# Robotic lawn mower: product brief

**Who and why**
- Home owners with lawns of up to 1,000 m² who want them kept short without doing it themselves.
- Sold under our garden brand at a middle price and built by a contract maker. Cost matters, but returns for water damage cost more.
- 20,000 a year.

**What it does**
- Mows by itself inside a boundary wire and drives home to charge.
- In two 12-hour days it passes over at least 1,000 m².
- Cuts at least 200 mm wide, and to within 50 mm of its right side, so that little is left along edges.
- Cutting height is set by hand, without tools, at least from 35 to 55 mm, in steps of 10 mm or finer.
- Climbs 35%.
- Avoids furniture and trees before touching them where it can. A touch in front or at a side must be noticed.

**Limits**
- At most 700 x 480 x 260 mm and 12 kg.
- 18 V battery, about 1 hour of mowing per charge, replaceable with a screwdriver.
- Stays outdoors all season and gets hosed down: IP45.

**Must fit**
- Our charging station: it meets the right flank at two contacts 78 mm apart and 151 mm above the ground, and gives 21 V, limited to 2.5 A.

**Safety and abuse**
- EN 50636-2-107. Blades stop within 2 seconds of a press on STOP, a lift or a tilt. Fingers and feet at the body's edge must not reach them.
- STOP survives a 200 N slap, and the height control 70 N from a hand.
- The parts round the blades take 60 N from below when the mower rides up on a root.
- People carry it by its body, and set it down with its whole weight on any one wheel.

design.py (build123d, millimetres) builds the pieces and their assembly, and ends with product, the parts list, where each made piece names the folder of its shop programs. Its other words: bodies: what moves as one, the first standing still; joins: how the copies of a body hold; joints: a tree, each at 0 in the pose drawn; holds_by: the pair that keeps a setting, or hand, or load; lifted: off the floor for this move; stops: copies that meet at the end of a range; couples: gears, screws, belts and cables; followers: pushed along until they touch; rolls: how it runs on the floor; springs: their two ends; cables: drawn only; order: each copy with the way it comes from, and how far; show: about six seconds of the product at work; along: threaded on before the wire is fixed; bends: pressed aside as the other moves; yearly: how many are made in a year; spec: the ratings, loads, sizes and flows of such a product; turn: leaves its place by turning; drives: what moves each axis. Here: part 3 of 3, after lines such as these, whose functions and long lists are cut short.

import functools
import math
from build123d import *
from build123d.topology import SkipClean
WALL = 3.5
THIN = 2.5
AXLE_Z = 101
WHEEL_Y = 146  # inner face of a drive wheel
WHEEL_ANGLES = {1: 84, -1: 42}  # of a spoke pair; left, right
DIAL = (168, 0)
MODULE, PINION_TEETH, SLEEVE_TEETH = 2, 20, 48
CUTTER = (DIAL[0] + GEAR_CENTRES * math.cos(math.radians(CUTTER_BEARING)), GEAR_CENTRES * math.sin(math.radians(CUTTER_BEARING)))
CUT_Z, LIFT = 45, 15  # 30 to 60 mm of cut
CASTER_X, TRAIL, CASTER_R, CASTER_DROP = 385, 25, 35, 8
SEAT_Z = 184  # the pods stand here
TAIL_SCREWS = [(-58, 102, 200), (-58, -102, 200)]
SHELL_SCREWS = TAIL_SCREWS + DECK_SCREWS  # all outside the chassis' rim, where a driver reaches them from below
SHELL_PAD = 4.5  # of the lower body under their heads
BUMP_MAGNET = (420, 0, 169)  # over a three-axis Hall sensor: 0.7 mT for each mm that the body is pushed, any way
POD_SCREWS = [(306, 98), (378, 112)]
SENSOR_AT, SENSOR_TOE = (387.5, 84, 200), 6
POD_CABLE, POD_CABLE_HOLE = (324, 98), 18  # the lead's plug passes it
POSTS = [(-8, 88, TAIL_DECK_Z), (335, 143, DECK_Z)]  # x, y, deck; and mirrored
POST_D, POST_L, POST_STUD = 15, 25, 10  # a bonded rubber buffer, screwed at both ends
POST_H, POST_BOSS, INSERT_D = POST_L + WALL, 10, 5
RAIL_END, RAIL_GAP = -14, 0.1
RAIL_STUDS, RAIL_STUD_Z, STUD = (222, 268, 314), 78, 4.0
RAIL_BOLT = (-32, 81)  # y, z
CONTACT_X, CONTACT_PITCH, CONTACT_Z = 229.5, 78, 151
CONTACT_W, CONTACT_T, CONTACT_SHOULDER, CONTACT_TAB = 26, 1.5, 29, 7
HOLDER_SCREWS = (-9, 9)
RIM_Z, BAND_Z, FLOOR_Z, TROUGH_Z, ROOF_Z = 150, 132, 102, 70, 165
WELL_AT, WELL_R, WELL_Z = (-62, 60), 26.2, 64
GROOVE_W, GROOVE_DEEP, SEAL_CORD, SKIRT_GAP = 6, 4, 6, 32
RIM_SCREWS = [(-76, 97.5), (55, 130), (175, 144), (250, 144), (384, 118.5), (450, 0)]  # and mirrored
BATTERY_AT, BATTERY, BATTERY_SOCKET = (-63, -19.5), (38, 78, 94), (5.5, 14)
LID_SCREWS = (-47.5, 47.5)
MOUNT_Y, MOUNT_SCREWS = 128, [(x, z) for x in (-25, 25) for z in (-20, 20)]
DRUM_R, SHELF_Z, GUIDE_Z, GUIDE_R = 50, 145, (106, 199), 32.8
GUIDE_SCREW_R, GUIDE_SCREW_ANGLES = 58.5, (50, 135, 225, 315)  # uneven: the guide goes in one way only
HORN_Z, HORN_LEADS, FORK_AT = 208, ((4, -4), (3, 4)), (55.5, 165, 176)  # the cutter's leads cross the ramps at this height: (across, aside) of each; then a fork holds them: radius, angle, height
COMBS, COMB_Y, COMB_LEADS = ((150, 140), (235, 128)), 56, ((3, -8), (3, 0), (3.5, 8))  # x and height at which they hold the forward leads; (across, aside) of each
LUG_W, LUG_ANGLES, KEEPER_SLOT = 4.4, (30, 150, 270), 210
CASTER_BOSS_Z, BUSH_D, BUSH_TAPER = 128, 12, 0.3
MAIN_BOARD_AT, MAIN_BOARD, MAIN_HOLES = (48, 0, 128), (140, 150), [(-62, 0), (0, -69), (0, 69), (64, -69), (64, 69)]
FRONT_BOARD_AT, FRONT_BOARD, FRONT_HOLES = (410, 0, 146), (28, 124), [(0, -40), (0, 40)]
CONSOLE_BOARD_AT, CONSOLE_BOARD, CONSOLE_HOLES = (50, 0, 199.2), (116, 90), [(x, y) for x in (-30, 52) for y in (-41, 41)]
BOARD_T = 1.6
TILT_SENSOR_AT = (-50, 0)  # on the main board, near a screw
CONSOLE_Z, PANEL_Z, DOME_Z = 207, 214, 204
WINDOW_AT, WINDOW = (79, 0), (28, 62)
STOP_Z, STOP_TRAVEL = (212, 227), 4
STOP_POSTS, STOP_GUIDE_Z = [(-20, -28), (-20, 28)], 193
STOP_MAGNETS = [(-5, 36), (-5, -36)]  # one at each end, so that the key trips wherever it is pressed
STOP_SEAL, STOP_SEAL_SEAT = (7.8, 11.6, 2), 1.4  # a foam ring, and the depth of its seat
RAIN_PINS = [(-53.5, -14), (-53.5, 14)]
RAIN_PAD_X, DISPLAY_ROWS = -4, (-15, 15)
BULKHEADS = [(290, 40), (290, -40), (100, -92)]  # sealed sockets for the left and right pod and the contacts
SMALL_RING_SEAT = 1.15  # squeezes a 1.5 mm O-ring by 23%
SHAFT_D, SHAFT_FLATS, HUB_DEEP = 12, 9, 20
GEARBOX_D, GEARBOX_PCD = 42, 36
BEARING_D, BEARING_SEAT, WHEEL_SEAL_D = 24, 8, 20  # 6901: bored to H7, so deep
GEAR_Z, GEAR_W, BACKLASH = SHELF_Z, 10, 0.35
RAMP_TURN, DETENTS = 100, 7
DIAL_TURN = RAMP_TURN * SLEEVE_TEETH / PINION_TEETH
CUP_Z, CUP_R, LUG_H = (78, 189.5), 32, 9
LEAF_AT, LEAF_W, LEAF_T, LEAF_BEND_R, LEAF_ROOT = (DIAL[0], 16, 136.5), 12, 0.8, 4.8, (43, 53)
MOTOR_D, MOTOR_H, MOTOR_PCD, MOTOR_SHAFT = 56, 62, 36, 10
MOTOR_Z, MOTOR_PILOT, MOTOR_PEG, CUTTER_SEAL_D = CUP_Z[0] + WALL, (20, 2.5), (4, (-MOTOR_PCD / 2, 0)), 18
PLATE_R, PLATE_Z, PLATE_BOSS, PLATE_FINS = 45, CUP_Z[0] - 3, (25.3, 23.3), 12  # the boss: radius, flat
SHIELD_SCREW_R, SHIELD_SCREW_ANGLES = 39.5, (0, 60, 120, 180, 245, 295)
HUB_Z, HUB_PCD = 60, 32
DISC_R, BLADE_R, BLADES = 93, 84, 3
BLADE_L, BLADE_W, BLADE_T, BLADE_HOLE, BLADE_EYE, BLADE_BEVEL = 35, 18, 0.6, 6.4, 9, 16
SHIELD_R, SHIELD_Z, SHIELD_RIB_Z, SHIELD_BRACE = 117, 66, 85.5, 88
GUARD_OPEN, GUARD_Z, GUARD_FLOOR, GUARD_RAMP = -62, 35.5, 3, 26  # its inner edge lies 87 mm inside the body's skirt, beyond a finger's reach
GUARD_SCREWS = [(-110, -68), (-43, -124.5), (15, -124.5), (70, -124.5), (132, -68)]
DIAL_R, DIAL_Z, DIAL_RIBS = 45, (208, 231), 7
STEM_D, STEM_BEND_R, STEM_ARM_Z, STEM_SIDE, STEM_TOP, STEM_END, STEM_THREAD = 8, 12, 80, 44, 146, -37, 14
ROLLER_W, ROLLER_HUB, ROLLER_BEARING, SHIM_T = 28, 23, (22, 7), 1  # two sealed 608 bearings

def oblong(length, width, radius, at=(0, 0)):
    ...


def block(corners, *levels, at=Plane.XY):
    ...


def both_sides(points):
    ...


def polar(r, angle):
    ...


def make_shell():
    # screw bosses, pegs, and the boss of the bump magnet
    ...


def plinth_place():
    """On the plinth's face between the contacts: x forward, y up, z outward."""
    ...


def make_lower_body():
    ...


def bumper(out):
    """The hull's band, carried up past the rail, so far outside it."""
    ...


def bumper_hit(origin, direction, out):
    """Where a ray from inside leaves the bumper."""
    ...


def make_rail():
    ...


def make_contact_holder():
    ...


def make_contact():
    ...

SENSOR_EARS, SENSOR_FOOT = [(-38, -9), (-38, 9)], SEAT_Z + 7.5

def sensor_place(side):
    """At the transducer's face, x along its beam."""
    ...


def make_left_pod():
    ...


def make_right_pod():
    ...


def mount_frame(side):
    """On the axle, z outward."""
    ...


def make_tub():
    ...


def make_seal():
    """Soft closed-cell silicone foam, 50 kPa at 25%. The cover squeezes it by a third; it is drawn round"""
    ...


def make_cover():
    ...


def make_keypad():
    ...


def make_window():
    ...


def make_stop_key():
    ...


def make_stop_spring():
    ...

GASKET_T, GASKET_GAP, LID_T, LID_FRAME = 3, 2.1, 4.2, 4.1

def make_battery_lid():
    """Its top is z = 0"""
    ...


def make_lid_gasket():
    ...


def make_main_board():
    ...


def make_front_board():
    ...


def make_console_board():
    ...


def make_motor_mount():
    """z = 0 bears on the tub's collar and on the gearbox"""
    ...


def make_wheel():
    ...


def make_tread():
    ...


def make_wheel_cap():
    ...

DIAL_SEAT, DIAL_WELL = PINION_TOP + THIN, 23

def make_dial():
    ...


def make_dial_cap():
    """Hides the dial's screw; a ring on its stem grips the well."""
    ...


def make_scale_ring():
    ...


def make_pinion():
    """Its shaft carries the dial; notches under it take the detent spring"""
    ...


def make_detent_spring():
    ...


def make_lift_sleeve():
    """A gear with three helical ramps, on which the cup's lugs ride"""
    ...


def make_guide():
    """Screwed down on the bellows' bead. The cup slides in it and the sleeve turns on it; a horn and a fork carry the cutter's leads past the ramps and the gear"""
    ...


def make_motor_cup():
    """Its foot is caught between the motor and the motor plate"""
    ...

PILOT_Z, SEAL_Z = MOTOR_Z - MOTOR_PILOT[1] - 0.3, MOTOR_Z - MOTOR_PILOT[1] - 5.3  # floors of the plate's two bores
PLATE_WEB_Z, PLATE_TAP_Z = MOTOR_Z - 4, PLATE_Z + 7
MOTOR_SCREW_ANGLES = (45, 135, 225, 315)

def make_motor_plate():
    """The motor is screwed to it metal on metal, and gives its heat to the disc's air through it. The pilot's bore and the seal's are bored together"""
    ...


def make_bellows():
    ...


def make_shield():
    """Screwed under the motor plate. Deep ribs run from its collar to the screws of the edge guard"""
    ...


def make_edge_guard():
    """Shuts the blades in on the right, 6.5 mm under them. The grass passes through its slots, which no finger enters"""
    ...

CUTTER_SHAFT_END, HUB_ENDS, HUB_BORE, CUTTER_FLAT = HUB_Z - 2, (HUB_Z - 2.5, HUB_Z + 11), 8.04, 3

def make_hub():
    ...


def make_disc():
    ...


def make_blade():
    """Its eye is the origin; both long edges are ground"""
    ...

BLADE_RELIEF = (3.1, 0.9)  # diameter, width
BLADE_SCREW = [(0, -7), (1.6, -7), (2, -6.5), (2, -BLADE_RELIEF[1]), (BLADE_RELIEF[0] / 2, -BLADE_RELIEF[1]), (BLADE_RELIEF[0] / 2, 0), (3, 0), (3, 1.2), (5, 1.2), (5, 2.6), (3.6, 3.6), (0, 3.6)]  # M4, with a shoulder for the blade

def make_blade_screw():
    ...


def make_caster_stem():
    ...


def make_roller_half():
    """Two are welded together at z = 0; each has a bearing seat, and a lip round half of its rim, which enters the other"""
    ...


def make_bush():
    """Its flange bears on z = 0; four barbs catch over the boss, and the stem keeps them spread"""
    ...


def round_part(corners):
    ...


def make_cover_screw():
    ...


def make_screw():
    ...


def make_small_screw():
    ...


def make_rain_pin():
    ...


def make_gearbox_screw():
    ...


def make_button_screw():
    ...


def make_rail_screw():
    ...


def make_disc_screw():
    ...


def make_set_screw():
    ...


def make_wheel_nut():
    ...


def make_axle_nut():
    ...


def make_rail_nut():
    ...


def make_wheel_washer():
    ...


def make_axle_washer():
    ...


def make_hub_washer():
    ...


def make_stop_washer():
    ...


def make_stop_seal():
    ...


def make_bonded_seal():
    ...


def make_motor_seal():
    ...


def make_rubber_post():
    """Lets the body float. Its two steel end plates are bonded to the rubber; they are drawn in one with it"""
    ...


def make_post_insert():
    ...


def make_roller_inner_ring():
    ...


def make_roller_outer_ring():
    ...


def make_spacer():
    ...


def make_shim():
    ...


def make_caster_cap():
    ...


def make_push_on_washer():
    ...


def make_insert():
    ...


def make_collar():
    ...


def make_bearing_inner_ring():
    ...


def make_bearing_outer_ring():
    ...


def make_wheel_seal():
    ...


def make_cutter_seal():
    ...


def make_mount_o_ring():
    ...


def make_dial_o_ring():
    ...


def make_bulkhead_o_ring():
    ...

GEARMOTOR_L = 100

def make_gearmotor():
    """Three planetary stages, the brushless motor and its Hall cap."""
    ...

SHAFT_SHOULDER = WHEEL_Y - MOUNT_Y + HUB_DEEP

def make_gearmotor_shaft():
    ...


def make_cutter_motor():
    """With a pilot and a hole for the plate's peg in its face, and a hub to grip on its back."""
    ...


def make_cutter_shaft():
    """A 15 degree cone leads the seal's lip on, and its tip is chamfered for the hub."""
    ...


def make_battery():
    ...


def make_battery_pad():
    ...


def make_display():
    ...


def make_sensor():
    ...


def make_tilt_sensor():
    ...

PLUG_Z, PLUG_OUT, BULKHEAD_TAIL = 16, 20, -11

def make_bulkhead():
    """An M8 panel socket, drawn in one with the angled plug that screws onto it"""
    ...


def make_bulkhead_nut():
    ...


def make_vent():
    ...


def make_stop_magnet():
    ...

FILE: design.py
def make_magnet():
    return round_part([(0, 0), (7.5, 0), (7.5, 5), (0, 5)])


POWER_PITCH, SIGNAL_PITCH = 3.96, 2.5  # JST VH and XH
# Keyed sockets: board, place on it, turn, ways, pitch. Each is drawn in one with its plug
SOCKETS = {"Battery socket": ("main", (-58, -26), 90, 5, POWER_PITCH), "Cutter socket": ("main", (58, -46), 90, 3, POWER_PITCH), "Charge socket": ("main", (-17, -66), 0, 2, POWER_PITCH),
           "Left motor socket": ("main", (-42, 66), 0, 8, SIGNAL_PITCH), "Right motor socket": ("main", (-42, -66), 180, 8, SIGNAL_PITCH), "Hall socket": ("main", (58, -26), 90, 5, SIGNAL_PITCH),
           "Console socket": ("main", (-60, 28), 90, 10, SIGNAL_PITCH), "Front socket": ("main", (58, 50), 90, 9, SIGNAL_PITCH), "Left pod socket": ("main", (58, 26), 90, 4, SIGNAL_PITCH), "Right pod socket": ("main", (58, 0), 90, 4, SIGNAL_PITCH),
           "Nose socket": ("front", (0, 22), 90, 9, SIGNAL_PITCH), "Panel socket": ("console", (-42, 8), 90, 10, SIGNAL_PITCH)}
SOCKET_H = 11


def socket(ways, pitch):
    length, width = (ways + 1) * pitch, 2.2 * pitch
    with BuildPart() as part:
        add(block(oblong(length, width, 0), (0, 0), (7, 0)))
        add(block(oblong(length - 1.6, width - 1.6, 0), (6, 0), (SOCKET_H, 0)))
        add(block(oblong(pitch, 2, 0, (0, width / 2)), (3, 0), (SOCKET_H - 1, 0)))
    return part.part


def make_battery_socket():
    return socket(5, POWER_PITCH)


def make_cutter_socket():
    return socket(3, POWER_PITCH)


def make_charge_socket():
    return socket(2, POWER_PITCH)


def make_motor_socket():
    return socket(8, SIGNAL_PITCH)


def make_hall_socket():
    return socket(5, SIGNAL_PITCH)


def make_console_socket():
    return socket(10, SIGNAL_PITCH)


def make_front_socket():
    return socket(9, SIGNAL_PITCH)


def make_pod_socket():
    return socket(4, SIGNAL_PITCH)


# ---------------------------------------------------------------- places

FLIP = Rot(180, 0, 0)
SIDES = (1, -1)  # left, right
BOARDS = {"main": MAIN_BOARD_AT, "front": FRONT_BOARD_AT, "console": CONSOLE_BOARD_AT}
LID_Z = FLOOR_Z - GASKET_GAP
BATTERY_Z = LID_Z + LID_FRAME
CASTER_AXLE = (CASTER_X - TRAIL, 0, CASTER_R)
BLADE_ANGLES = [k * 360 / BLADES for k in range(BLADES)]


def on_mount(side, z=0.0):
    return mount_frame(side) * Pos(0, 0, MOUNT_Y + z)


def on_wheel(side, z=0.0):
    return mount_frame(side) * Pos(0, 0, WHEEL_Y + z) * Rot(0, 0, -side * WHEEL_ANGLES[side])


def on_cutter(z=0.0, r=0.0, angle=0.0):
    return Pos(*CUTTER, z) * Rot(0, 0, angle) * Pos(r, 0, 0)


def on_axle(side, y):
    return Pos(*CASTER_AXLE) * Rot(-90 * side, 0, 0) * Pos(0, 0, y)


def on_board(name):
    board, (x, y), turn = SOCKETS[name][:3]
    at = Pos(*BOARDS[board]) * Pos(x, y, 0)
    return at * Rot(0, 0, turn) * (FLIP if board == "console" else Pos(0, 0, BOARD_T))


def bolt_place():
    """On the rail's face at the nose, z along its normal."""
    point, normal = max(bumper(RAIL_GAP + WALL).find_intersection_points(Axis((400, *RAIL_BOLT), (1, 0, 0))), key=lambda hit: hit[0].X)
    return Plane(point, z_dir=normal).location


if __name__ == "__main__":
    screw_13, screw_16, small_screw, button_screw = make_screw(), make_cover_screw(), make_small_screw(), make_button_screw()
    gearmotor, gearmotor_shaft, motor_mount, gearbox_screw = make_gearmotor(), make_gearmotor_shaft(), make_motor_mount(), make_gearbox_screw()
    inner_ring, outer_ring, wheel_seal, mount_o_ring = make_bearing_inner_ring(), make_bearing_outer_ring(), make_wheel_seal(), make_mount_o_ring()
    wheel, tread, wheel_cap, wheel_washer, wheel_nut = make_wheel(), make_tread(), make_wheel_cap(), make_wheel_washer(), make_wheel_nut()
    blade, blade_screw, insert, disc_screw = make_blade(), make_blade_screw(), make_insert(), make_disc_screw()
    collar, set_screw, roller_half = make_collar(), make_set_screw(), make_roller_half()
    stop_magnet, stop_spring, stop_seal, stop_washer, rain_pin = make_stop_magnet(), make_stop_spring(), make_stop_seal(), make_stop_washer(), make_rain_pin()
    bulkhead, bulkhead_o_ring, bulkhead_nut = make_bulkhead(), make_bulkhead_o_ring(), make_bulkhead_nut()
    rubber_post, post_insert, bonded_seal, motor_seal, large_washer = make_rubber_post(), make_post_insert(), make_bonded_seal(), make_motor_seal(), make_hub_washer()
    roller_inner_ring, roller_outer_ring, shim, magnet = make_roller_inner_ring(), make_roller_outer_ring(), make_shim(), make_magnet()
    contact, sensor, push_on_washer = make_contact(), make_sensor(), make_push_on_washer()
    motor_socket, console_socket, front_socket, pod_socket = make_motor_socket(), make_console_socket(), make_front_socket(), make_pod_socket()
    collar_places = [Pos(CASTER_X, 0, z) * Rot(0, 0, 180) for z in (FLOOR_Z - 10, CASTER_BOSS_Z + 2 + CASTER_DROP)] + [on_axle(1, ROLLER_HUB + SHIM_T)]
    assembly = Compound(children=[
        Location() * make_tub(),  # Tub-1
        Location() * make_cover(),  # Cover-1
        Pos(0, 0, RIM_Z - GROOVE_DEEP / 2) * make_seal(),  # Seal-1
        *[Pos(x, y, RIM_Z + WALL) * screw_16 for x, y in both_sides(RIM_SCREWS)],  # Cover screw
        Pos(*WELL_AT, WELL_Z) * make_vent(),  # Vent-1
        *[Pos(x, y, ROOF_Z) * bulkhead for x, y in BULKHEADS[:2]],  # Pod bulkhead
        Pos(*BULKHEADS[2], ROOF_Z) * bulkhead,  # Charge bulkhead-1
        *[Pos(x, y, ROOF_Z - SMALL_RING_SEAT / 2) * bulkhead_o_ring for x, y in BULKHEADS],  # Bulkhead O-ring
        *[Pos(x, y, ROOF_Z - THIN) * FLIP * bulkhead_nut for x, y in BULKHEADS],  # Bulkhead nut
        *[on_mount(s) * motor_mount for s in SIDES],  # Motor mount
        *[on_mount(s) * gearmotor for s in SIDES],  # Gearmotor
        *[on_mount(s) * Rot(0, 0, -s * WHEEL_ANGLES[s]) * gearmotor_shaft for s in SIDES],  # Gearmotor shaft
        *[on_mount(s, 4) * Pos(*polar(GEARBOX_PCD / 2, a)) * bonded_seal for s in SIDES for a in (45, 135, 225, 315)],  # Bonded seal
        *[on_mount(s, 5) * Pos(*polar(GEARBOX_PCD / 2, a)) * gearbox_screw for s in SIDES for a in (45, 135, 225, 315)],  # Gearbox screw
        *[on_mount(s, 2) * inner_ring for s in SIDES],  # Bearing inner ring
        *[on_mount(s, 2) * outer_ring for s in SIDES],  # Bearing outer ring
        *[on_mount(s, BEARING_SEAT) * wheel_seal for s in SIDES],  # Wheel seal
        *[on_mount(s, 0.775) * mount_o_ring for s in SIDES],  # Mount O-ring
        *[on_mount(s, 4) * Pos(*p) * screw_13 for s in SIDES for p in MOUNT_SCREWS],  # Mount screw
        *[on_wheel(s) * wheel for s in SIDES],  # Wheel
        *[on_wheel(s) * tread for s in SIDES],  # Tread
        *[on_wheel(s) * wheel_cap for s in SIDES],  # Wheel cap
        *[on_wheel(s, HUB_DEEP + WALL) * wheel_washer for s in SIDES],  # Wheel washer
        *[on_wheel(s, HUB_DEEP + WALL + 1.6) * wheel_nut for s in SIDES],  # Wheel nut
        Pos(CASTER_X, 0, 0) * make_caster_stem(),  # Caster stem-1
        Pos(CASTER_X, 0, FLOOR_Z) * make_bush(),  # Bush-1
        Pos(CASTER_X, 0, CASTER_BOSS_Z - 9) * make_caster_cap(),  # Caster cap-1
        *[place * collar for place in collar_places],  # Collar
        *[place * Pos(STEM_D / 2 + 4, 0, 4) * Rot(0, 90, 0) * set_screw for place in collar_places],  # Set screw
        Pos(CASTER_X, 0, STEM_TOP) * magnet,  # Lift magnet-1
        *[place * roller_half for place in (on_axle(1, 0), on_axle(1, 0) * FLIP)],  # Roller half
        *[on_axle(s, ROLLER_HUB - ROLLER_BEARING[1]) * roller_inner_ring for s in SIDES],  # Roller inner ring
        *[on_axle(s, ROLLER_HUB - ROLLER_BEARING[1]) * roller_outer_ring for s in SIDES],  # Roller outer ring
        on_axle(1, ROLLER_BEARING[1] - ROLLER_HUB) * make_spacer(),  # Spacer-1
        *[on_axle(s, ROLLER_HUB) * shim for s in SIDES],  # Shim
        on_axle(-1, ROLLER_HUB + SHIM_T) * make_axle_washer(),  # Axle washer-1
        on_axle(-1, ROLLER_HUB + SHIM_T + 1.6) * make_axle_nut(),  # Axle nut-1
        on_cutter() * make_guide(),  # Guide-1
        *[on_cutter(SHELF_Z, GUIDE_SCREW_R, a) * screw_13 for a in GUIDE_SCREW_ANGLES],  # Guide screw
        on_cutter() * make_lift_sleeve(),  # Lift sleeve-1
        Pos(*DIAL) * make_pinion(),  # Pinion-1
        Pos(*DIAL) * make_dial(),  # Dial-1
        Pos(*DIAL, DIAL_Z[1] - 1) * make_scale_ring(),  # Scale ring-1
        Pos(*DIAL, DIAL_SEAT) * screw_13,  # Dial screw-1
        Pos(*DIAL, DIAL_Z[1] - 1) * make_dial_cap(),  # Dial cap-1
        Pos(*DIAL, CONSOLE_Z - 2) * make_dial_o_ring(),  # Dial O-ring-1
        Pos(*LEAF_AT) * make_detent_spring(),  # Detent spring-1
        *[Pos(*LEAF_AT) * Pos(x, 0, LEAF_T) * small_screw for x in LEAF_ROOT],  # Spring screw
        on_cutter() * make_motor_cup(),  # Motor cup-1
        on_cutter(MOTOR_Z) * make_cutter_motor(),  # Cutter motor-1
        on_cutter(MOTOR_Z) * make_cutter_shaft(),  # Cutter shaft-1
        on_cutter() * make_motor_plate(),  # Motor plate-1
        on_cutter(PILOT_Z) * FLIP * make_cutter_seal(),  # Cutter seal-1
        *[on_cutter(PLATE_WEB_Z, MOTOR_PCD / 2, a) * FLIP * motor_seal for a in MOTOR_SCREW_ANGLES],  # Motor seal
        *[on_cutter(PLATE_WEB_Z - 1, MOTOR_PCD / 2, a) * FLIP * button_screw for a in MOTOR_SCREW_ANGLES],  # Motor screw
        on_cutter() * make_bellows(),  # Bellows-1
        on_cutter() * make_shield(),  # Shield-1
        *[on_cutter(PLATE_Z - WALL, SHIELD_SCREW_R, a) * FLIP * large_washer for a in SHIELD_SCREW_ANGLES],  # Shield washer
        *[on_cutter(PLATE_Z - WALL - 1, SHIELD_SCREW_R, a) * FLIP * button_screw for a in SHIELD_SCREW_ANGLES],  # Shield screw
        on_cutter() * make_edge_guard(),  # Edge guard-1
        *[on_cutter(SHIELD_Z - THIN) * Pos(*p) * FLIP * screw_13 for p in GUARD_SCREWS],  # Guard screw
        on_cutter() * make_hub(),  # Hub-1
        on_cutter(HUB_ENDS[0] - 1) * large_washer,  # Hub washer-1
        on_cutter(HUB_ENDS[0] - 1) * FLIP * button_screw,  # Hub screw-1
        on_cutter() * make_disc(),  # Disc-1
        *[on_cutter(HUB_Z - WALL, HUB_PCD / 2, a + 60) * FLIP * disc_screw for a in BLADE_ANGLES],  # Disc screw
        *[on_cutter(CUT_Z + BLADE_T + 0.3, BLADE_R, a) * FLIP * insert for a in BLADE_ANGLES],  # Insert
        *[on_cutter(CUT_Z + BLADE_T + 0.3, BLADE_R, a) * FLIP * blade_screw for a in BLADE_ANGLES],  # Blade screw
        *[on_cutter(CUT_Z, BLADE_R, a) * blade for a in BLADE_ANGLES],  # Blade
        Pos(*BATTERY_AT, BATTERY_Z) * make_battery(),  # Battery-1
        Pos(*BATTERY_AT, DOME_Z - THIN - 5) * Pos(-9, 0) * make_battery_pad(),  # Battery pad-1
        Pos(*BATTERY_AT, LID_Z) * make_battery_lid(),  # Battery lid-1
        Pos(*BATTERY_AT, LID_Z) * make_lid_gasket(),  # Lid gasket-1
        *[Pos(*BATTERY_AT, LID_Z - LID_T) * Pos(0, y) * FLIP * screw_16 for y in LID_SCREWS],  # Lid screw
        Pos(*MAIN_BOARD_AT) * make_main_board(),  # Main board-1
        Pos(*FRONT_BOARD_AT) * make_front_board(),  # Front board-1
        Pos(*CONSOLE_BOARD_AT) * make_console_board(),  # Console board-1
        Pos(*MAIN_BOARD_AT) * Pos(*TILT_SENSOR_AT, BOARD_T) * make_tilt_sensor(),  # Tilt sensor-1
        *[Pos(*at) * Pos(*p, BOARD_T) * small_screw for at, holes in ((MAIN_BOARD_AT, MAIN_HOLES), (FRONT_BOARD_AT, FRONT_HOLES)) for p in holes],  # Board screw
        *[Pos(*CONSOLE_BOARD_AT) * Pos(*p) * FLIP * small_screw for p in CONSOLE_HOLES],  # Console screw
        on_board("Battery socket") * make_battery_socket(),  # Battery socket-1
        on_board("Cutter socket") * make_cutter_socket(),  # Cutter socket-1
        on_board("Charge socket") * make_charge_socket(),  # Charge socket-1
        on_board("Hall socket") * make_hall_socket(),  # Hall socket-1
        *[on_board(name) * motor_socket for name in ("Left motor socket", "Right motor socket")],  # Motor socket
        *[on_board(name) * pod_socket for name in ("Left pod socket", "Right pod socket")],  # Pod socket
        *[on_board(name) * front_socket for name in ("Front socket", "Nose socket")],  # Front socket
        *[on_board(name) * console_socket for name in ("Console socket", "Panel socket")],  # Console socket
        Pos(*WINDOW_AT, CONSOLE_BOARD_AT[2] + BOARD_T) * make_display(),  # Display-1
        Pos(*WINDOW_AT, PANEL_Z - 1) * make_window(),  # Window-1
        Pos(0, 0, PANEL_Z) * make_keypad(),  # Keypad-1
        *[Pos(*p, CONSOLE_Z) * rain_pin for p in RAIN_PINS],  # Rain pin
        Location() * make_stop_key(),  # Stop key-1
        *[Pos(*p, STOP_Z[0]) * stop_magnet for p in STOP_MAGNETS],  # Stop magnet
        *[Pos(*p, CONSOLE_Z) * stop_spring for p in STOP_POSTS],  # Stop spring
        *[Pos(*p, STOP_GUIDE_Z + STOP_SEAL_SEAT) * FLIP * stop_seal for p in STOP_POSTS],  # Stop seal
        *[Pos(*p, STOP_GUIDE_Z) * FLIP * stop_washer for p in STOP_POSTS],  # Stop washer
        *[Pos(*p, STOP_GUIDE_Z - 1.2) * FLIP * screw_13 for p in STOP_POSTS],  # Stop screw
        *[Pos(x, y, deck - POST_H) * rubber_post for x, y, deck in both_sides(POSTS)],  # Rubber post
        *[Pos(x, y, deck - POST_H) * post_insert for x, y, deck in both_sides(POSTS)],  # Post insert
        *[Pos(x, y, deck) * large_washer for x, y, deck in both_sides(POSTS)],  # Post washer
        *[Pos(x, y, deck + 1) * disc_screw for x, y, deck in both_sides(POSTS)],  # Post screw
        Location() * make_lower_body(),  # Lower body-1
        Location() * make_rail(),  # Rail-1
        *[Pos(x, bumper_hit((x, 0, RAIL_STUD_Z + 5), (0, -1, 0), -WALL).Y, RAIL_STUD_Z) * Rot(-90, 0, 0) * push_on_washer for x in RAIL_STUDS],  # Push-on washer
        bolt_place() * make_rail_screw(),  # Rail screw-1
        bolt_place() * Pos(0, 0, -2 * WALL - RAIL_GAP - 0.05) * FLIP * make_rail_nut(),  # Rail nut-1
        plinth_place() * make_contact_holder(),  # Contact holder-1
        *[plinth_place() * Pos(s * CONTACT_PITCH / 2, CONTACT_T / 2, 0) * Rot(90, 0, 0) * contact for s in (-1, 1)],  # Contact
        *[plinth_place() * Pos(x, 0, -WALL) * FLIP * small_screw for x in HOLDER_SCREWS],  # Holder screw
        Location() * make_shell(),  # Shell-1

        *[Pos(x, y, z - SHELL_PAD) * FLIP * screw_13 for x, y, z in SHELL_SCREWS],  # Shell screw
        Pos(*BUMP_MAGNET) * magnet,  # Bump magnet-1
        *[sensor_place(s) * sensor for s in SIDES],  # Sensor
        *[sensor_place(s) * Pos(*p, SENSOR_FOOT + 2 - SENSOR_AT[2]) * small_screw for s in SIDES for p in SENSOR_EARS],  # Sensor screw
        Location() * make_left_pod(),  # Left pod-1
        Location() * make_right_pod(),  # Right pod-1
        *[Pos(x, y, SEAT_Z - WALL) * FLIP * screw_13 for x, y in both_sides(POD_SCREWS)],  # Pod screw
    ])

# ---------------------------------------------------------------- the product

BLACK, RED, WHITE = "#1c1c1e plastic", "#e0202c plastic", "#efefec plastic"


def made(name, material, finish, **more):
    return {name: {"folder": name.lower().replace(" ", "_"), "material": material, "finish": finish, **more}}


def bought(what, *names, **more):
    return {name: {"bought": what, **more} for name in names}


def tapped(d, pitch, spots, z0, z1):
    return [{"male": False, "d": d, "pitch": pitch, "from": [*p, z0], "to": [*p, z1]} for p in spots]


def copies(name, first, last=None):
    return [f"{name}-{k}" for k in (range(first, last + 1) if last else range(1, first + 1))]


STAINLESS = {"finish": "stainless steel"}
WHEEL_MOTOR = "brushless gear motor 42 mm, 18 V 20 W, three stages 150:1, 33 rpm, with Hall sensors"
CUTTER_MOTOR = "brushless motor 56 mm, 18 V 70 W 2600 rpm, with Hall sensors and two 6000 bearings"
PIECES = {
    **made("Shell", "ASA", WHITE), **made("Lower body", "PP", "#26262a plastic"), **made("Rail", "PP", RED),
    **made("Left pod", "ASA", BLACK), **made("Right pod", "ASA", BLACK), **made("Contact holder", "PA6-GF30", RED), **made("Contact", "brass C260", "nickel"),
    **made("Tub", "PP-GF30", BLACK), **made("Cover", "PC-ABS", BLACK), **made("Seal", "foam", "white foam"),
    **made("Keypad", "PC", "#2a2a2c plastic", flexible=True), **made("Window", "PC", "clear"), **made("Stop key", "ASA", RED), **made("Stop spring", "stainless steel 304", "stainless steel"),
    **made("Battery lid", "PA6-GF30", BLACK), **made("Lid gasket", "foam", "black foam"),
    **made("Main board", "FR4", "green"), **made("Front board", "FR4", "green"), **made("Console board", "FR4", "green"),
    **made("Motor mount", "PA6-GF30", BLACK), **made("Wheel", "PP-GF30", BLACK), **made("Tread", "TPE", "#e0202c rubber"), **made("Wheel cap", "PP", BLACK),
    **made("Dial", "ASA", BLACK), **made("Scale ring", "ASA", RED), **made("Dial cap", "TPE", "#1c1c1e rubber"), **made("Pinion", "acetal (POM)", "white plastic"), **made("Lift sleeve", "PA6", "#55585c plastic"),
    **made("Detent spring", "stainless spring steel 301", "stainless steel", flexible=True), **made("Motor cup", "PP-GF30", BLACK), **made("Bellows", "rubber EPDM", "black rubber"),
    **made("Guide", "PP-GF30", BLACK), **made("Motor plate", "aluminium A380", "aluminium", threads=tapped(4, 0.7, [polar(SHIELD_SCREW_R, a) for a in SHIELD_SCREW_ANGLES], PLATE_Z, PLATE_TAP_Z)),
    **made("Shield", "PP-GF30", BLACK), **made("Edge guard", "PP-GF30", BLACK), **made("Disc", "PA6-GF30", BLACK), **made("Blade", "stainless steel 420", "stainless steel"),
    **made("Hub", "aluminium A380", "aluminium", threads=tapped(4, 0.7, [polar(HUB_PCD / 2, a + 60) for a in BLADE_ANGLES], HUB_Z, HUB_Z + 7)),
    **made("Blade screw", "stainless steel 304", "stainless steel", threads=[{"male": True, "d": 4, "pitch": 0.7, "from": [0, 0, BLADE_SCREW[0][1]], "to": [0, 0, -BLADE_RELIEF[1]]}]),
    **made("Caster stem", "stainless steel 304", "stainless steel", threads=[{"male": True, "d": STEM_D, "pitch": 1.25, "from": [-TRAIL, STEM_END, CASTER_R], "to": [-TRAIL, STEM_END + STEM_THREAD, CASTER_R]}]),
    **made("Roller half", "PP", BLACK), **made("Bush", "acetal (POM)", "black plastic"),
    **bought("TAPPING 3.9x16", "Cover screw", "Lid screw", **STAINLESS), **bought("headed solder pin 2 x 6.5, nickel-plated brass", "Rain pin", material="brass C360", finish="nickel"),
    **bought("TAPPING 3.9x13", "Mount screw", "Guard screw", "Dial screw", "Guide screw", "Shell screw", "Pod screw", "Stop screw", **STAINLESS),
    **bought("TAPPING 2.9x9.5", "Spring screw", "Board screw", "Console screw", "Holder screw", "Sensor screw", **STAINLESS),
    # The gearbox, motor, shield, hub, disc, blade, post and set screws carry a thread-locking patch, which is left out
    **bought("ISO4762 M3x10", "Gearbox screw", **STAINLESS), **bought("ISO7380 M4x12", "Motor screw", "Hub screw", "Shield screw", **STAINLESS), **bought("ISO7380 M4x16", "Rail screw", **STAINLESS), **bought("ISO7380 M4x10", "Disc screw", "Post screw", **STAINLESS),
    **bought("ISO4026 M4x4", "Set screw", **STAINLESS), **bought("ISO7040 M6", "Wheel nut", **STAINLESS), **bought("ISO7040 M8", "Axle nut", **STAINLESS), **bought("ISO10511 M4", "Rail nut", **STAINLESS),
    **bought("ISO7089 M8", "Axle washer", **STAINLESS), **bought("large washer ISO 7093, 4.3 x 12 x 1", "Hub washer", "Shield washer", "Post washer", material="stainless steel 304", **STAINLESS), **bought("INSERT M4x6", "Insert"), **bought("INSERT M4x8", "Post insert"),
    **bought("large washer ISO 7093, 6.4 x 18 x 1.6", "Wheel washer", material="stainless steel 304", **STAINLESS),
    **bought("repair washer 4.3 x 15 x 1.2", "Stop washer", material="stainless steel 304", **STAINLESS),
    **bought("self-adhesive foam sealing ring 7.8 x 11.6 x 2, closed-cell EPDM", "Stop seal", material="foam", finish="black foam"),
    **bought("bonded sealing washer M3, 7.5 x 1, stainless steel with an NBR lip", "Bonded seal", material="stainless steel 304", **STAINLESS),
    **bought("bonded sealing washer M4, 8.5 x 1, stainless steel with an NBR lip", "Motor seal", material="stainless steel 304", **STAINLESS),
    **bought("rubber buffer 15 x 25, type B: M4 x 10 stud and M4 hole, bonded, 45 Shore A, 100 N in tension", "Rubber post", material="rubber CR", finish="black rubber", grams=10,
             threads=[{"male": True, "d": 4, "pitch": 0.7, "from": [0, 0, 0], "to": [0, 0, -POST_STUD]}, *tapped(4, 0.7, [(0, 0)], POST_L, POST_L - 7)]),
    **bought("sealed ball bearing 608-2RS, 8 x 22 x 7", "Roller inner ring", "Roller outer ring", material="bearing steel 100Cr6", finish="steel"),
    **bought("spacer sleeve 8.2 x 12 x 32", "Spacer", material="aluminium 6061-T6", finish="aluminium"), **bought("shim ring DIN 988, 8 x 14 x 1", "Shim", material="stainless steel 304", **STAINLESS),
    **bought("end cap for an 18 mm tube, 33 deep, EPDM", "Caster cap", material="rubber EPDM", finish="black rubber"),
    **bought("push-on retaining washer for a 4 mm stud", "Push-on washer", material="stainless spring steel 301", flexible=True, **STAINLESS),
    **bought("shaft collar DIN 705 A8", "Collar", material="stainless steel 304", **STAINLESS, threads=[{"male": False, "d": 4, "pitch": 0.7, "from": [8, 0, 4], "to": [4, 0, 4]}]),
    **bought("BEARING 6901", "Bearing inner ring", "Bearing outer ring"), **bought("ORING 48x2", "Mount O-ring"), **bought("ORING 16x2", "Dial O-ring"),
    **bought("ORING 8x1.5", "Bulkhead O-ring"), **bought("ISO4035 M8x0.5", "Bulkhead nut", finish="nickel"),
    **bought("MAGNET 6x3", "Stop magnet"), **bought("MAGNET 15x5", "Lift magnet", "Bump magnet"),
    **bought("shaft seal 12 x 20 x 5, NBR", "Wheel seal", material="rubber NBR", finish="black rubber", grams=3),
    **bought("shaft seal 10 x 18 x 5, NBR", "Cutter seal", material="rubber NBR", finish="black rubber", grams=2),
    **{name: {"bought": f"M8 panel socket with angled plug, {poles} poles, 4 A, IP67", "material": "brass C360", "finish": "black plastic", "grams": 11,
              "threads": [{"male": True, "d": 8, "pitch": 0.5, "from": [0, 0, BULKHEAD_TAIL], "to": [0, 0, -1]}]} for name, poles in (("Pod bulkhead", 4), ("Charge bulkhead", 3))},
    **bought("snap-in membrane vent for a 6 mm hole, IP67", "Vent", material="TPE", finish="black rubber"),
    **bought("self-adhesive foam pad 14 x 30 x 5", "Battery pad", material="foam", finish="black foam"),
    **bought(WHEEL_MOTOR, "Gearmotor", material="steel", finish="zinc steel", grams=710, threads=tapped(3, 0.5, [polar(GEARBOX_PCD / 2, a) for a in (45, 135, 225, 315)], 0, -8)),
    **bought(WHEEL_MOTOR, "Gearmotor shaft", material="steel", finish="steel", grams=42,
             threads=[{"male": True, "d": 6, "pitch": 1, "from": [0, 0, SHAFT_SHOULDER], "to": [0, 0, SHAFT_SHOULDER + 13]}]),
    **bought(CUTTER_MOTOR, "Cutter motor", material="steel", finish="aluminium", grams=620, threads=tapped(4, 0.7, [polar(MOTOR_PCD / 2, a) for a in MOTOR_SCREW_ANGLES], 0, 8)),
    **bought(CUTTER_MOTOR, "Cutter shaft", material="steel", finish="steel", grams=43,
             threads=tapped(4, 0.7, [(0, 0)], CUTTER_SHAFT_END - MOTOR_Z, CUTTER_SHAFT_END - MOTOR_Z + 12.5)),
    **bought("lithium-ion battery pack 18 V 4 Ah, 5S1P 21700, with protection board, thermistor and socket", "Battery", material="PVC", finish="#2458b0 plastic", grams=440),
    **bought("graphic LCD module 128 x 48, I2C, 3.3 V", "Display", material="glass", finish="#9a9c98 plastic", grams=28),
    **bought("sealed ultrasonic sensor module 58 kHz, 5 V: transducer, board and case", "Sensor", material="ABS", finish="#303034 plastic", grams=22),
    **bought("three-axis accelerometer chip 3 x 3 x 1, I2C, 3.3 V", "Tilt sensor", material="FR4", finish=BLACK),
    **{name: {"bought": what, "material": "PA6", "finish": "white plastic"} for name, what in (
        ("Battery socket", "JST VH socket and plug, 5 ways, 10 A each"), ("Cutter socket", "JST VH socket and plug, 3 ways, 10 A"), ("Charge socket", "JST VH socket and plug, 2 ways, 10 A"),
        ("Motor socket", "JST XH socket and plug, 8 ways, 3 A"), ("Hall socket", "JST XH socket and plug, 5 ways"), ("Console socket", "JST XH socket and plug, 10 ways"),
        ("Front socket", "JST XH socket and plug, 9 ways"), ("Pod socket", "JST XH socket and plug, 4 ways"))},
}

X, Y, Z = (1, 0, 0), (0, 1, 0), (0, 0, 1)
BACK, RIGHT, DOWN = (-1, 0, 0), (0, -1, 0), (0, 0, -1)
WHEELS = {1: "left wheel", 2: "right wheel"}
WHEEL_PARTS = ("Gearmotor shaft", "Bearing inner ring", "Wheel", "Tread", "Wheel cap", "Wheel washer", "Wheel nut")
BLADE_NUMBERS = range(1, BLADES + 1)
SHIELD_WASHERS, SHIELD_BOLTS, GUARD_BOLTS = copies("Shield washer", len(SHIELD_SCREW_ANGLES)), copies("Shield screw", len(SHIELD_SCREW_ANGLES)), copies("Guard screw", len(GUARD_SCREWS))
SOCKET_COPIES = {"Main board-1": ["Battery socket-1", "Cutter socket-1", "Charge socket-1", "Hall socket-1", *copies("Motor socket", 2), *copies("Pod socket", 2), "Front socket-1", "Console socket-1", "Tilt sensor-1"],
                 "Front board-1": ["Front socket-2"], "Console board-1": ["Console socket-2", "Display-1"]}


def put(what, way=None, travel=30):
    step = {"put": [what] if isinstance(what, str) else what}
    return {**step, "from": way, "travel": travel} if way else step


def group(name, *steps):
    return {"group": name, "steps": list(steps)}


def drive_steps(k, out):
    """The shaft is drawn into its bearing, whose inner ring stands on a sleeve; then the gearmotor slides into its mount, and both into the tub."""
    inward, motor, name = tuple(-v for v in out), WHEELS[k] + " motor", WHEELS[k] + " drive"
    return [group(motor, put([f"Bearing inner ring-{k}", f"Bearing outer ring-{k}"]), put([f"Gearmotor-{k}", f"Gearmotor shaft-{k}"], inward, 70)),
            group(name, put(f"Motor mount-{k}"), put(f"Wheel seal-{k}", inward), put("@" + motor, inward, 70),
                  put(copies("Bonded seal", 4 * k - 3, 4 * k), out), put(copies("Gearbox screw", 4 * k - 3, 4 * k), out), put(f"Mount O-ring-{k}", inward, 115)),
            put("@" + name, out, 115), put(copies("Mount screw", 4 * k - 3, 4 * k), out)]


def wheel_steps(k, out):
    return [group(WHEELS[k] + " body", put(f"Wheel-{k}"), {"put": [f"Tread-{k}"], "in_place": "poured"}), put(f"@{WHEELS[k]} body", out, 50),
            put(f"Wheel washer-{k}", out), put(f"Wheel nut-{k}", out), put(f"Wheel cap-{k}", out)]


def cable(d, finish, *points):
    """Points are (x, y, z) on the frame, or (body, point); the ends also give their direction."""
    (start, leave), *between, (end, arrive) = points
    spots = [p if isinstance(p[0], str) else ("frame", p) for p in (start, *between, end)]
    ways = [leave, *(tuple(((Vector(b[1]) - Vector(p[1])).normalized() + (Vector(p[1]) - Vector(a[1])).normalized()).normalized()) for a, p, b in zip(spots, spots[1:], spots[2:])), arrive]
    return {"d": d, "finish": finish, "through": [[body, list(p), list(way)] for (body, p), way in zip(spots, ways)]}


def plug(name, along=0.0):
    """Where the lead leaves a socket's plug."""
    return tuple((on_board(name) * Pos(along, 0, SOCKET_H)).position)


def cutter_lead(k, start, coil, beyond, socket, *way):
    """Half a turn inside the cup gives the lift its slack; then through the guide's horn, and down round the cover's tube to the fork. Coil and beyond are (z, radius, angle)."""
    (d, aside), (fork_r, fork_angle, fork_z) = HORN_LEADS[k], FORK_AT
    spot = lambda *p, y=0: tuple((on_cutter(*p) * Pos(0, y)).position)
    horn = [spot(HORN_Z + 0.2, r, KEEPER_SLOT, y=aside) for r in (31, 38)]
    fork = [spot(fork_z + 0.3 + 4 * k, fork_r, fork_angle, y=y) for y in (4, -4)]
    return cable(d, "black rubber", (("carrier", spot(MOTOR_Z + MOTOR_H, 17, start)), Z), *[spot(*p) for p in coil], *horn, *[spot(*p) for p in beyond], *fork, *way, (plug(socket), DOWN))


def combed(k):
    """Where a forward lead lies in the tub's combs."""
    return [(x + dx, COMB_Y + COMB_LEADS[k][1], z + 0.3) for x, z in COMBS for dx in (-5, 5)]


def bulkhead_ends(k):
    """Where the leads leave a bulkhead socket below, and its plug above."""
    x, y = BULKHEADS[k]
    return ((x, y, ROOF_Z + BULKHEAD_TAIL), Z), ((x + PLUG_OUT, y, ROOF_Z + PLUG_Z), X)


def pod_leads(k, socket, *way):
    """Inside to the bulkhead, with a loop that lets the cover be lifted; outside with one that lets the shell be lifted to unplug it."""
    side, (x, y, z), (below, above), (hx, hy) = SIDES[k], plug(socket), bulkhead_ends(k), POD_CABLE
    loop = [(345, 34, 176), (372, 46, 171), (372, 74, 171), (345, 92, 171), (hx + 2, hy, 178), (hx - 2, hy, 190), (hx + 10, hy - 4, 203)]
    return [cable(3, "black rubber", ((x, y, z), Z), *way, below),
            cable(3, "black rubber", above, *[(a, side * b, c) for a, b, c in loop], (tuple((sensor_place(side) * Pos(-32, 0, 3)).position), X))]


def charge_leads(side, finish, *way):
    """One core: inside to the bulkhead, with a loop that lets the cover be lifted, and outside round the tower to its contact. Its plug lies open while the shell is off."""
    (x, y, z), off = plug("Charge socket", 2 * side), 1.15 * side
    ((bx, by, low), _), ((px, _, high), _) = bulkhead_ends(2)
    eye = tuple((plinth_place() * Pos(side * CONTACT_PITCH / 2, 0, -12)).position)
    return [cable(2.2, finish, ((x, y, z), Z), (x - 8, y - 12 + off, 155), (-2, -86 + off, 155), (-27, -94 + off, 145), (-12, -103 + off, 130), (30, -103 + off, 127), (70, -98 + off, 124), (bx - 6, by + off, 134), ((bx, by + off, low), Z)),
            cable(2.2, finish, ((px, by + off, high), X), (133, -103 + off, 180), (142 + off, -124 + off, 174), *way, (eye, RIGHT))]


product = {
    "name": "Robotic lawn mower",
    "yearly": 20000,
    "pieces": PIECES,
    "bodies": {
        "frame": ["Tub-1"],
        **{wheel: [f"{name}-{k}" for name in WHEEL_PARTS] for k, wheel in WHEELS.items()},
        "dial": ["Pinion-1", "Dial-1", "Scale ring-1", "Dial screw-1", "Dial cap-1"],
        "sleeve": ["Lift sleeve-1"],
        "carrier": ["Motor cup-1", "Motor plate-1", "Cutter motor-1", "Cutter seal-1", *copies("Motor seal", 4), *copies("Motor screw", 4), "Shield-1", *SHIELD_WASHERS, *SHIELD_BOLTS, "Edge guard-1", *GUARD_BOLTS],
        "cutter": ["Cutter shaft-1", "Hub-1", "Hub washer-1", "Hub screw-1", "Disc-1", *copies("Disc screw", 3), *copies("Insert", BLADES), *copies("Blade screw", BLADES)],
        **{f"blade {k}": [f"Blade-{k}"] for k in BLADE_NUMBERS},
        "caster": ["Caster stem-1", *copies("Collar", 3), *copies("Set screw", 3), "Lift magnet-1", *copies("Roller inner ring", 2), "Spacer-1", *copies("Shim", 2), "Axle washer-1", "Axle nut-1"],
        "roller": [*copies("Roller half", 2), *copies("Roller outer ring", 2)],
        "stop key": ["Stop key-1", *copies("Stop magnet", 2), *copies("Stop washer", 2), *copies("Stop screw", 2)],
    },
    "joins": [
        *[[f"{a}-{k}", f"{b}-{k}", how] for k in WHEELS for a, b, how in (("Tread", "Wheel", "overmould"), ("Wheel cap", "Tread", "snap"), ("Bearing inner ring", "Gearmotor shaft", "press"), ("Wheel seal", "Motor mount", "press"))],
        ["Bush-1", "Tub-1", "snap"], ["Vent-1", "Tub-1", "snap"], *[[f"Roller outer ring-{k}", f"Roller half-{k}", "press"] for k in (1, 2)],
        ["Roller half-1", "Roller half-2", "weld"], ["Cutter seal-1", "Motor plate-1", "press"], ["Dial cap-1", "Dial-1", "press"],
        ["Caster cap-1", "Tub-1", "press"],  # stretched over its seat
        *[[insert, "Disc-1", "press"] for insert in copies("Insert", BLADES)], *[[f"Post insert-{k}", "Cover-1" if k < 3 else "Tub-1", "press"] for k in range(1, 5)],  # knurled, and melted in hot
        *[[washer, "Rail-1", "press"] for washer in copies("Push-on washer", 3)],  # their teeth bite into the studs
        *[[part, "Cover-1", "glue"] for part in ("Keypad-1", "Window-1", "Battery pad-1", *copies("Rain pin", 2), *copies("Stop seal", 2))],
        ["Lift magnet-1", "Caster stem-1", "glue"], ["Scale ring-1", "Dial-1", "glue"], ["Lid gasket-1", "Battery lid-1", "glue"], ["Bump magnet-1", "Shell-1", "glue"],
        *[[magnet, "Stop key-1", "glue"] for magnet in copies("Stop magnet", 2)],
        *[[part, board, "solder"] for board, parts in SOCKET_COPIES.items() for part in parts],
    ],
    "joints": [
        *[{"name": wheel, "type": "hinge", "on": "frame", "moves": wheel, "at": (0, SIDES[k - 1] * WHEEL_Y, AXLE_Z), "axis": Y} for k, wheel in WHEELS.items()],
        {"name": "dial", "type": "hinge", "on": "frame", "moves": "dial", "at": (*DIAL, CONSOLE_Z), "axis": Z, "range": [-DIAL_TURN / 2, DIAL_TURN / 2], "holds_by": ["Detent spring-1", "Pinion-1"]},
        {"name": "sleeve", "type": "hinge", "on": "frame", "moves": "sleeve", "at": (*CUTTER, GEAR_Z), "axis": Z, "range": [-RAMP_TURN / 2, RAMP_TURN / 2]},
        {"name": "lift", "type": "slide", "on": "frame", "moves": "carrier", "at": (*CUTTER, GEAR_Z), "axis": Z, "range": [-LIFT, LIFT]},
        {"name": "cutter", "type": "hinge", "on": "carrier", "moves": "cutter", "at": (*CUTTER, MOTOR_Z), "axis": Z},
        *[{"name": f"blade {k}", "type": "hinge", "on": "cutter", "moves": f"blade {k}", "at": tuple(on_cutter(CUT_Z, BLADE_R, a).position), "axis": Z, "holds_by": "load"} for k, a in zip(BLADE_NUMBERS, BLADE_ANGLES)],
        {"name": "caster", "type": "turn-slide", "on": "frame", "moves": "caster", "at": (CASTER_X, 0, FLOOR_Z), "axis": Z, "range": {"slide": [-CASTER_DROP, 0], "turn": [-180, 180]}, "lifted": True, "holds_by": "load"},  # it swivels without end
        {"name": "roller", "type": "hinge", "on": "caster", "moves": "roller", "at": CASTER_AXLE, "axis": Y},
        {"name": "stop key", "type": "slide", "on": "frame", "moves": "stop key", "at": (STOP_POSTS[0][0], 0, CONSOLE_Z), "axis": Z, "range": [-STOP_TRAVEL, 0]},
    ],
    "stops": [*[{"joint": "dial", "at": way * DIAL_TURN / 2, "between": ["Dial-1", "Cover-1"]} for way in (1, -1)],
              {"joint": "lift", "at": -LIFT, "between": ["Motor cup-1", "Guide-1"]}, {"joint": "lift", "at": LIFT, "between": ["Motor cup-1", "Cover-1"]},
              {"joint": "caster.slide", "at": 0, "between": ["Collar-1", "Bush-1"]}, {"joint": "caster.slide", "at": -CASTER_DROP, "between": ["Collar-2", "Bush-1"]},
              {"joint": "stop key", "at": 0, "between": ["Stop washer-1", "Cover-1"]}, {"joint": "stop key", "at": -STOP_TRAVEL, "between": ["Stop key-1", "Cover-1"]}],
    "couples": [{"follows": "sleeve", "drive": "dial", "ratio": -PINION_TEETH / SLEEVE_TEETH, "between": ["Lift sleeve-1", "Pinion-1"]}],
    "followers": [{"joint": "lift", "between": ["Motor cup-1", "Lift sleeve-1"], "toward": -1}],
    "bends": [["Detent spring-1", "Pinion-1"]],
    "springs": [*[{"copy": f"Stop spring-{k}", "from": ["frame", (*p, CONSOLE_Z)], "to": ["stop key", (*p, STOP_Z[1] - THIN)]} for k, p in enumerate(STOP_POSTS, 1)],
                {"copy": "Bellows-1", "from": ["frame", (*CUTTER, SHELF_Z - WALL)], "to": ["carrier", (*CUTTER, CUP_Z[0])]}],
    "rolls": {"along": X, "wheels": [["left wheel", "Tread-1"], ["right wheel", "Tread-2"], ["roller", "Roller half-1"]]},
    "drives": [*[{"joint": wheel, "by": [f"Gearmotor-{k}", f"Gearmotor shaft-{k}"], "rated": 3, "peak": 4.5, "speed": 200} for k, wheel in WHEELS.items()],
               {"joint": "cutter", "by": ["Cutter motor-1", "Cutter shaft-1"], "rated": 0.25, "peak": 0.6, "speed": 15600}],
    # Rails: battery 18 V (21 V full), 12.4 A at most on two 0.75 mm2 cores a pole, through a 15 A fuse, a shunt and the power switch, a FET that the ON key closes and the controller holds; switched off, the pack gives under 0.1 mA.
    # Behind it: 5 V 1 A from a step-down converter, which the station feeds too; 3.3 V 0.3 A from a regulator; 12 V for the cutter's gate drivers.
    # The station gives 21 V, limited to 2.5 A, through the contacts, a bulkhead socket, a 4 A fuse, a FET and a diode. The controller closes that FET from 0 to 45 C only, and opens it when the current has tapered off.
    # Wheel motors: 1.1 A rated, 1.7 A peak, each on its own three-phase driver and shunt; one 8-core lead each carries the phases and three Hall sensors on 5 V.
    # Cutter motor: 4.5 A rated, 9 A peak, on a three-phase bridge with its own shunt, which trips at 12 A; one 3-core lead, and a 5-core lead for its Hall sensors.
    # STOP: two channels, each a Hall sensor with its own window comparator, say "run" only while the magnet at their end of the key is at rest; a lost magnet, core or supply says "stop". The 10-core console lead also carries keys, display, sounder and rain pins.
    # Tilt: the controller reads the accelerometer and clears the latch at a lean of over 30 degrees for 0.2 s; its watchdog clears it if the controller hangs.
    # Either STOP channel, the lift comparator, the cutter's trip, the controller or its watchdog clears a latch. That takes all three bridges from the controller and shorts their windings, which brakes them, until the mower is started again.
    # Front board (two boundary coils, two lift sensors, a three-axis bump sensor): 9-core lead. Ultrasonic sensors: 5 V, trigger and echo, a 4-core lead each, through a bulkhead socket.
    "cables": [
        # the battery's and the console's leads are long enough to unplug with the pack drawn out, or the cover lifted
        cable(5, "red rubber", ((BATTERY_AT[0] + BATTERY_SOCKET[0], BATTERY_AT[1], BATTERY_Z + BATTERY[2] - 8), X), (-42, -20, 187), (-26, -26, 175), (4, -44, 171), (40, -44, 178), (57, -24, 178), (42, -5, 176), (8, -16, 172), (plug("Battery socket"), DOWN)),
        *[cable(4, "black rubber", ((0, s * (MOUNT_Y - GEARMOTOR_L), AXLE_Z), (0, -s, 0)), (-12, s * 10, 106), (-31, s * 17, 122), (-30, s * 33, 144), (-7, s * 56, 160), (plug(socket), DOWN))
          for s, socket in zip(SIDES, ("Left motor socket", "Right motor socket"))],
        cutter_lead(0, 10, [(165, 22, 46), (177, 22, 105), (190, 19, 155), (202, 20, 190)], [(202, 49, 205), (189, 55, 201), (178, 56, 186)], "Cutter socket", (136, -20, 178), (118, -12, 174), (101, -33, 164)),
        cutter_lead(1, 340, [(162, 18, 325), (178, 25, 290), (201, 18, 284), (207, 15, 227)], [(205, 48, 212), (200, 55, 202), (186, 56, 181)], "Hall socket", (136, -31, 183), (121, -8, 176), (106, -23, 156)),
        cable(4, "grey rubber", (plug("Panel socket"), DOWN), (23, 10, 169), (71, 11, 170), (86, 30, 172), (71, 49, 172), (35, 44, 171), (4, 36, 166), (plug("Console socket"), DOWN)),
        cable(3.5, "grey rubber", (plug("Front socket"), Z), (111, 55, 154), (122, 61, 156), (138, 64, 143), *combed(2), (295, 76, 132), (350, 56, 144), (385, 26, 151), (tuple((on_board("Nose socket") * Pos(0, 2.75, 5)).position), X)),
        *pod_leads(0, "Left pod socket", (114, 35, 156), (130, 52, 147), *combed(1), (290, 64, 126), (332, 60, 126), (346, 42, 127), (326, 29, 128), (298, 36, 133)),
        *pod_leads(1, "Right pod socket", (112, 10, 158), (124, 32, 156), (133, 45, 144), *combed(0), (256, 45, 128), (280, 28, 126), (320, 2, 126), (342, -28, 126), (326, -48, 128), (299, -43, 133)),
        *charge_leads(1, "red rubber", (170, -134, 164), (230, -134, 163), (264, -137, 163), (268.5, -152, 157)), *charge_leads(-1, "black rubber", (165, -137, 163), (186, -143, 161), (190.5, -153, 155)),
        *[cable(1.2, "white rubber", ((x + 1, y, 201), X), (-36, y, 200), (-12, y, 192), ((RAIN_PAD_X, y, CONSOLE_BOARD_AT[2]), Z)) for x, y in RAIN_PINS],
    ],
    "order": [
        put("Tub-1"), put(["Bush-1", "Vent-1"], DOWN, 40), put(copies("Post insert", 3, 4), Z),
        *drive_steps(1, Y), *drive_steps(2, RIGHT),
        group("roller", put("Roller half-1"), put("Roller half-2", RIGHT), put(["Roller inner ring-1", "Roller outer ring-1"], Y), put("Spacer-1", RIGHT, 50), put(["Roller inner ring-2", "Roller outer ring-2"], RIGHT)),
        group("caster", put("Caster stem-1"), put("Collar-3", RIGHT, 75), put("Set screw-3", X), put("Shim-1", RIGHT, 70), put("@roller", RIGHT, 70), put("Shim-2", RIGHT), put("Axle washer-1", RIGHT), put("Axle nut-1", RIGHT),
              put("Collar-1", Z, 60), put("Set screw-1", BACK)),
        put("@caster", DOWN, 110), put("Collar-2", Z), put("Set screw-2", BACK), put("Lift magnet-1", Z), put("Caster cap-1", Z, 45),
        group("motor plate", put("Motor plate-1"), put("Cutter seal-1", Z)),
        group("cutter unit", put("Guide-1"), put("Lift sleeve-1", Z, 75), put("Motor cup-1", Z, 145), put("Bellows-1", DOWN, 75), put("@motor plate", DOWN), put(["Cutter motor-1", "Cutter shaft-1"], Z, 165),
              put(copies("Motor seal", 4), DOWN), put(copies("Motor screw", 4), DOWN)),
        put("@cutter unit", Z, 105), put(copies("Guide screw", len(GUIDE_SCREW_ANGLES)), Z), put("Detent spring-1", Z), put(copies("Spring screw", 2), Z), put("Pinion-1", Z, 60),
        group("main board", put("Main board-1"), put(SOCKET_COPIES["Main board-1"], Z)), put("@main board", Z, 50),
        group("front board", put("Front board-1"), put("Front socket-2", Z)), put("@front board", Z), put(copies("Board screw", len(MAIN_HOLES + FRONT_HOLES)), Z),
        group("console board", put("Console board-1"), put("Console socket-2", DOWN), put("Display-1", Z)),
        group("stop key", put("Stop key-1"), put(copies("Stop magnet", 2), DOWN)),
        group("cover", put("Cover-1"), put([*copies("Bulkhead O-ring", 3), *copies("Rain pin", 2), "Window-1", *copies("Stop spring", 2), *copies("Post insert", 2)], Z), put("Keypad-1", Z),
              put([*copies("Pod bulkhead", 2), "Charge bulkhead-1"], Z), put([*copies("Bulkhead nut", 3), *copies("Stop seal", 2)], DOWN), put("@stop key", Z, 40),
              put(copies("Stop washer", 2), DOWN), put(copies("Stop screw", 2), DOWN), put("@console board", DOWN, 70), put([*copies("Console screw", 4), "Battery pad-1"], DOWN, 60)),
        put("Seal-1", Z), put("@cover", Z, 90), put(copies("Cover screw", len(both_sides(RIM_SCREWS))), Z),
        put("Dial O-ring-1", Z), group("dial", put("Dial-1"), put("Scale ring-1", Z)), put("@dial", Z), put("Dial screw-1", Z), put("Dial cap-1", Z),
        put(copies("Rubber post", 4), Z),
        *wheel_steps(1, Y), *wheel_steps(2, RIGHT),
        group("contacts", put("Contact holder-1"), put(copies("Contact", 2), tuple(-Plane(plinth_place()).z_dir), 40)),
        group("shell", put("Shell-1"), put("Bump magnet-1", DOWN), put(copies("Sensor", 2), Z, 40), put(copies("Sensor screw", 4), Z), put(["Left pod-1", "Right pod-1"], Z, 45), put(copies("Pod screw", 4), DOWN)),
        group("body", put("Lower body-1"), put("Rail-1", RIGHT, 60), put(copies("Push-on washer", 3), Y), put("Rail screw-1", tuple(Plane(bolt_place()).z_dir)), put("Rail nut-1", tuple(-Plane(bolt_place()).z_dir), 20), put("@contacts", RIGHT), put(copies("Holder screw", 2), Y)),
        put("@body", Z, 200), put(copies("Post washer", 4), Z), put(copies("Post screw", 4), Z), put("@shell", Z, 110), put(copies("Shell screw", len(TAIL_SCREWS)), DOWN, 110), put(copies("Shell screw", len(TAIL_SCREWS) + 1, len(SHELL_SCREWS)), DOWN),
        put("Battery-1", DOWN, 110), group("lid", put("Battery lid-1"), put("Lid gasket-1", Z)), put("@lid", DOWN), put(copies("Lid screw", 2), DOWN),
        put("Shield-1", DOWN, 60), put(SHIELD_WASHERS, DOWN), put(SHIELD_BOLTS, DOWN), put("Hub-1", DOWN), put("Hub washer-1", DOWN), put("Hub screw-1", DOWN),
        group("disc", put("Disc-1"), put(copies("Insert", BLADES), DOWN), put(copies("Blade", BLADES), DOWN), put(copies("Blade screw", BLADES), DOWN)),
        put("@disc", DOWN, 40), put(copies("Disc screw", 3), DOWN), put("Edge guard-1", DOWN, 45), put(GUARD_BOLTS, DOWN, 45),
    ],
    "show": [{"move": {"dial": DIAL_TURN / 2}, "seconds": 0.8}, {"move": {"dial": -DIAL_TURN / 3}, "seconds": 1}, {"move": {"roll": 500, "cutter": 2160}, "seconds": 2.5, "steady": True},
             {"move": {"roll": 300, "cutter": 3240, "caster.turn": 180}, "seconds": 1.4}, {"move": {"stop key": -STOP_TRAVEL}, "seconds": 0.3}, {"move": {"stop key": 0}, "seconds": 0.3}],
    "spec": {"size": [625, 428, 231], "grams": 10000, "volts": 18, "ip": 45, "run_hours": 1,
             "loads": [{"on": "Dial-1", "newtons": 70, "way": Y, "at": (DIAL[0] + DIAL_R - 3, 0, DIAL_Z[0] + 8)}, {"on": "Stop key-1", "newtons": 200, "way": DOWN},  # 3 N m of a hand at the dial's rim, and a slap on STOP
                       {"on": "Edge guard-1", "newtons": 60, "way": Z, "at": (CUTTER[0], CUTTER[1] - 100, GUARD_Z)}]},  # the mower rides up on a root
}
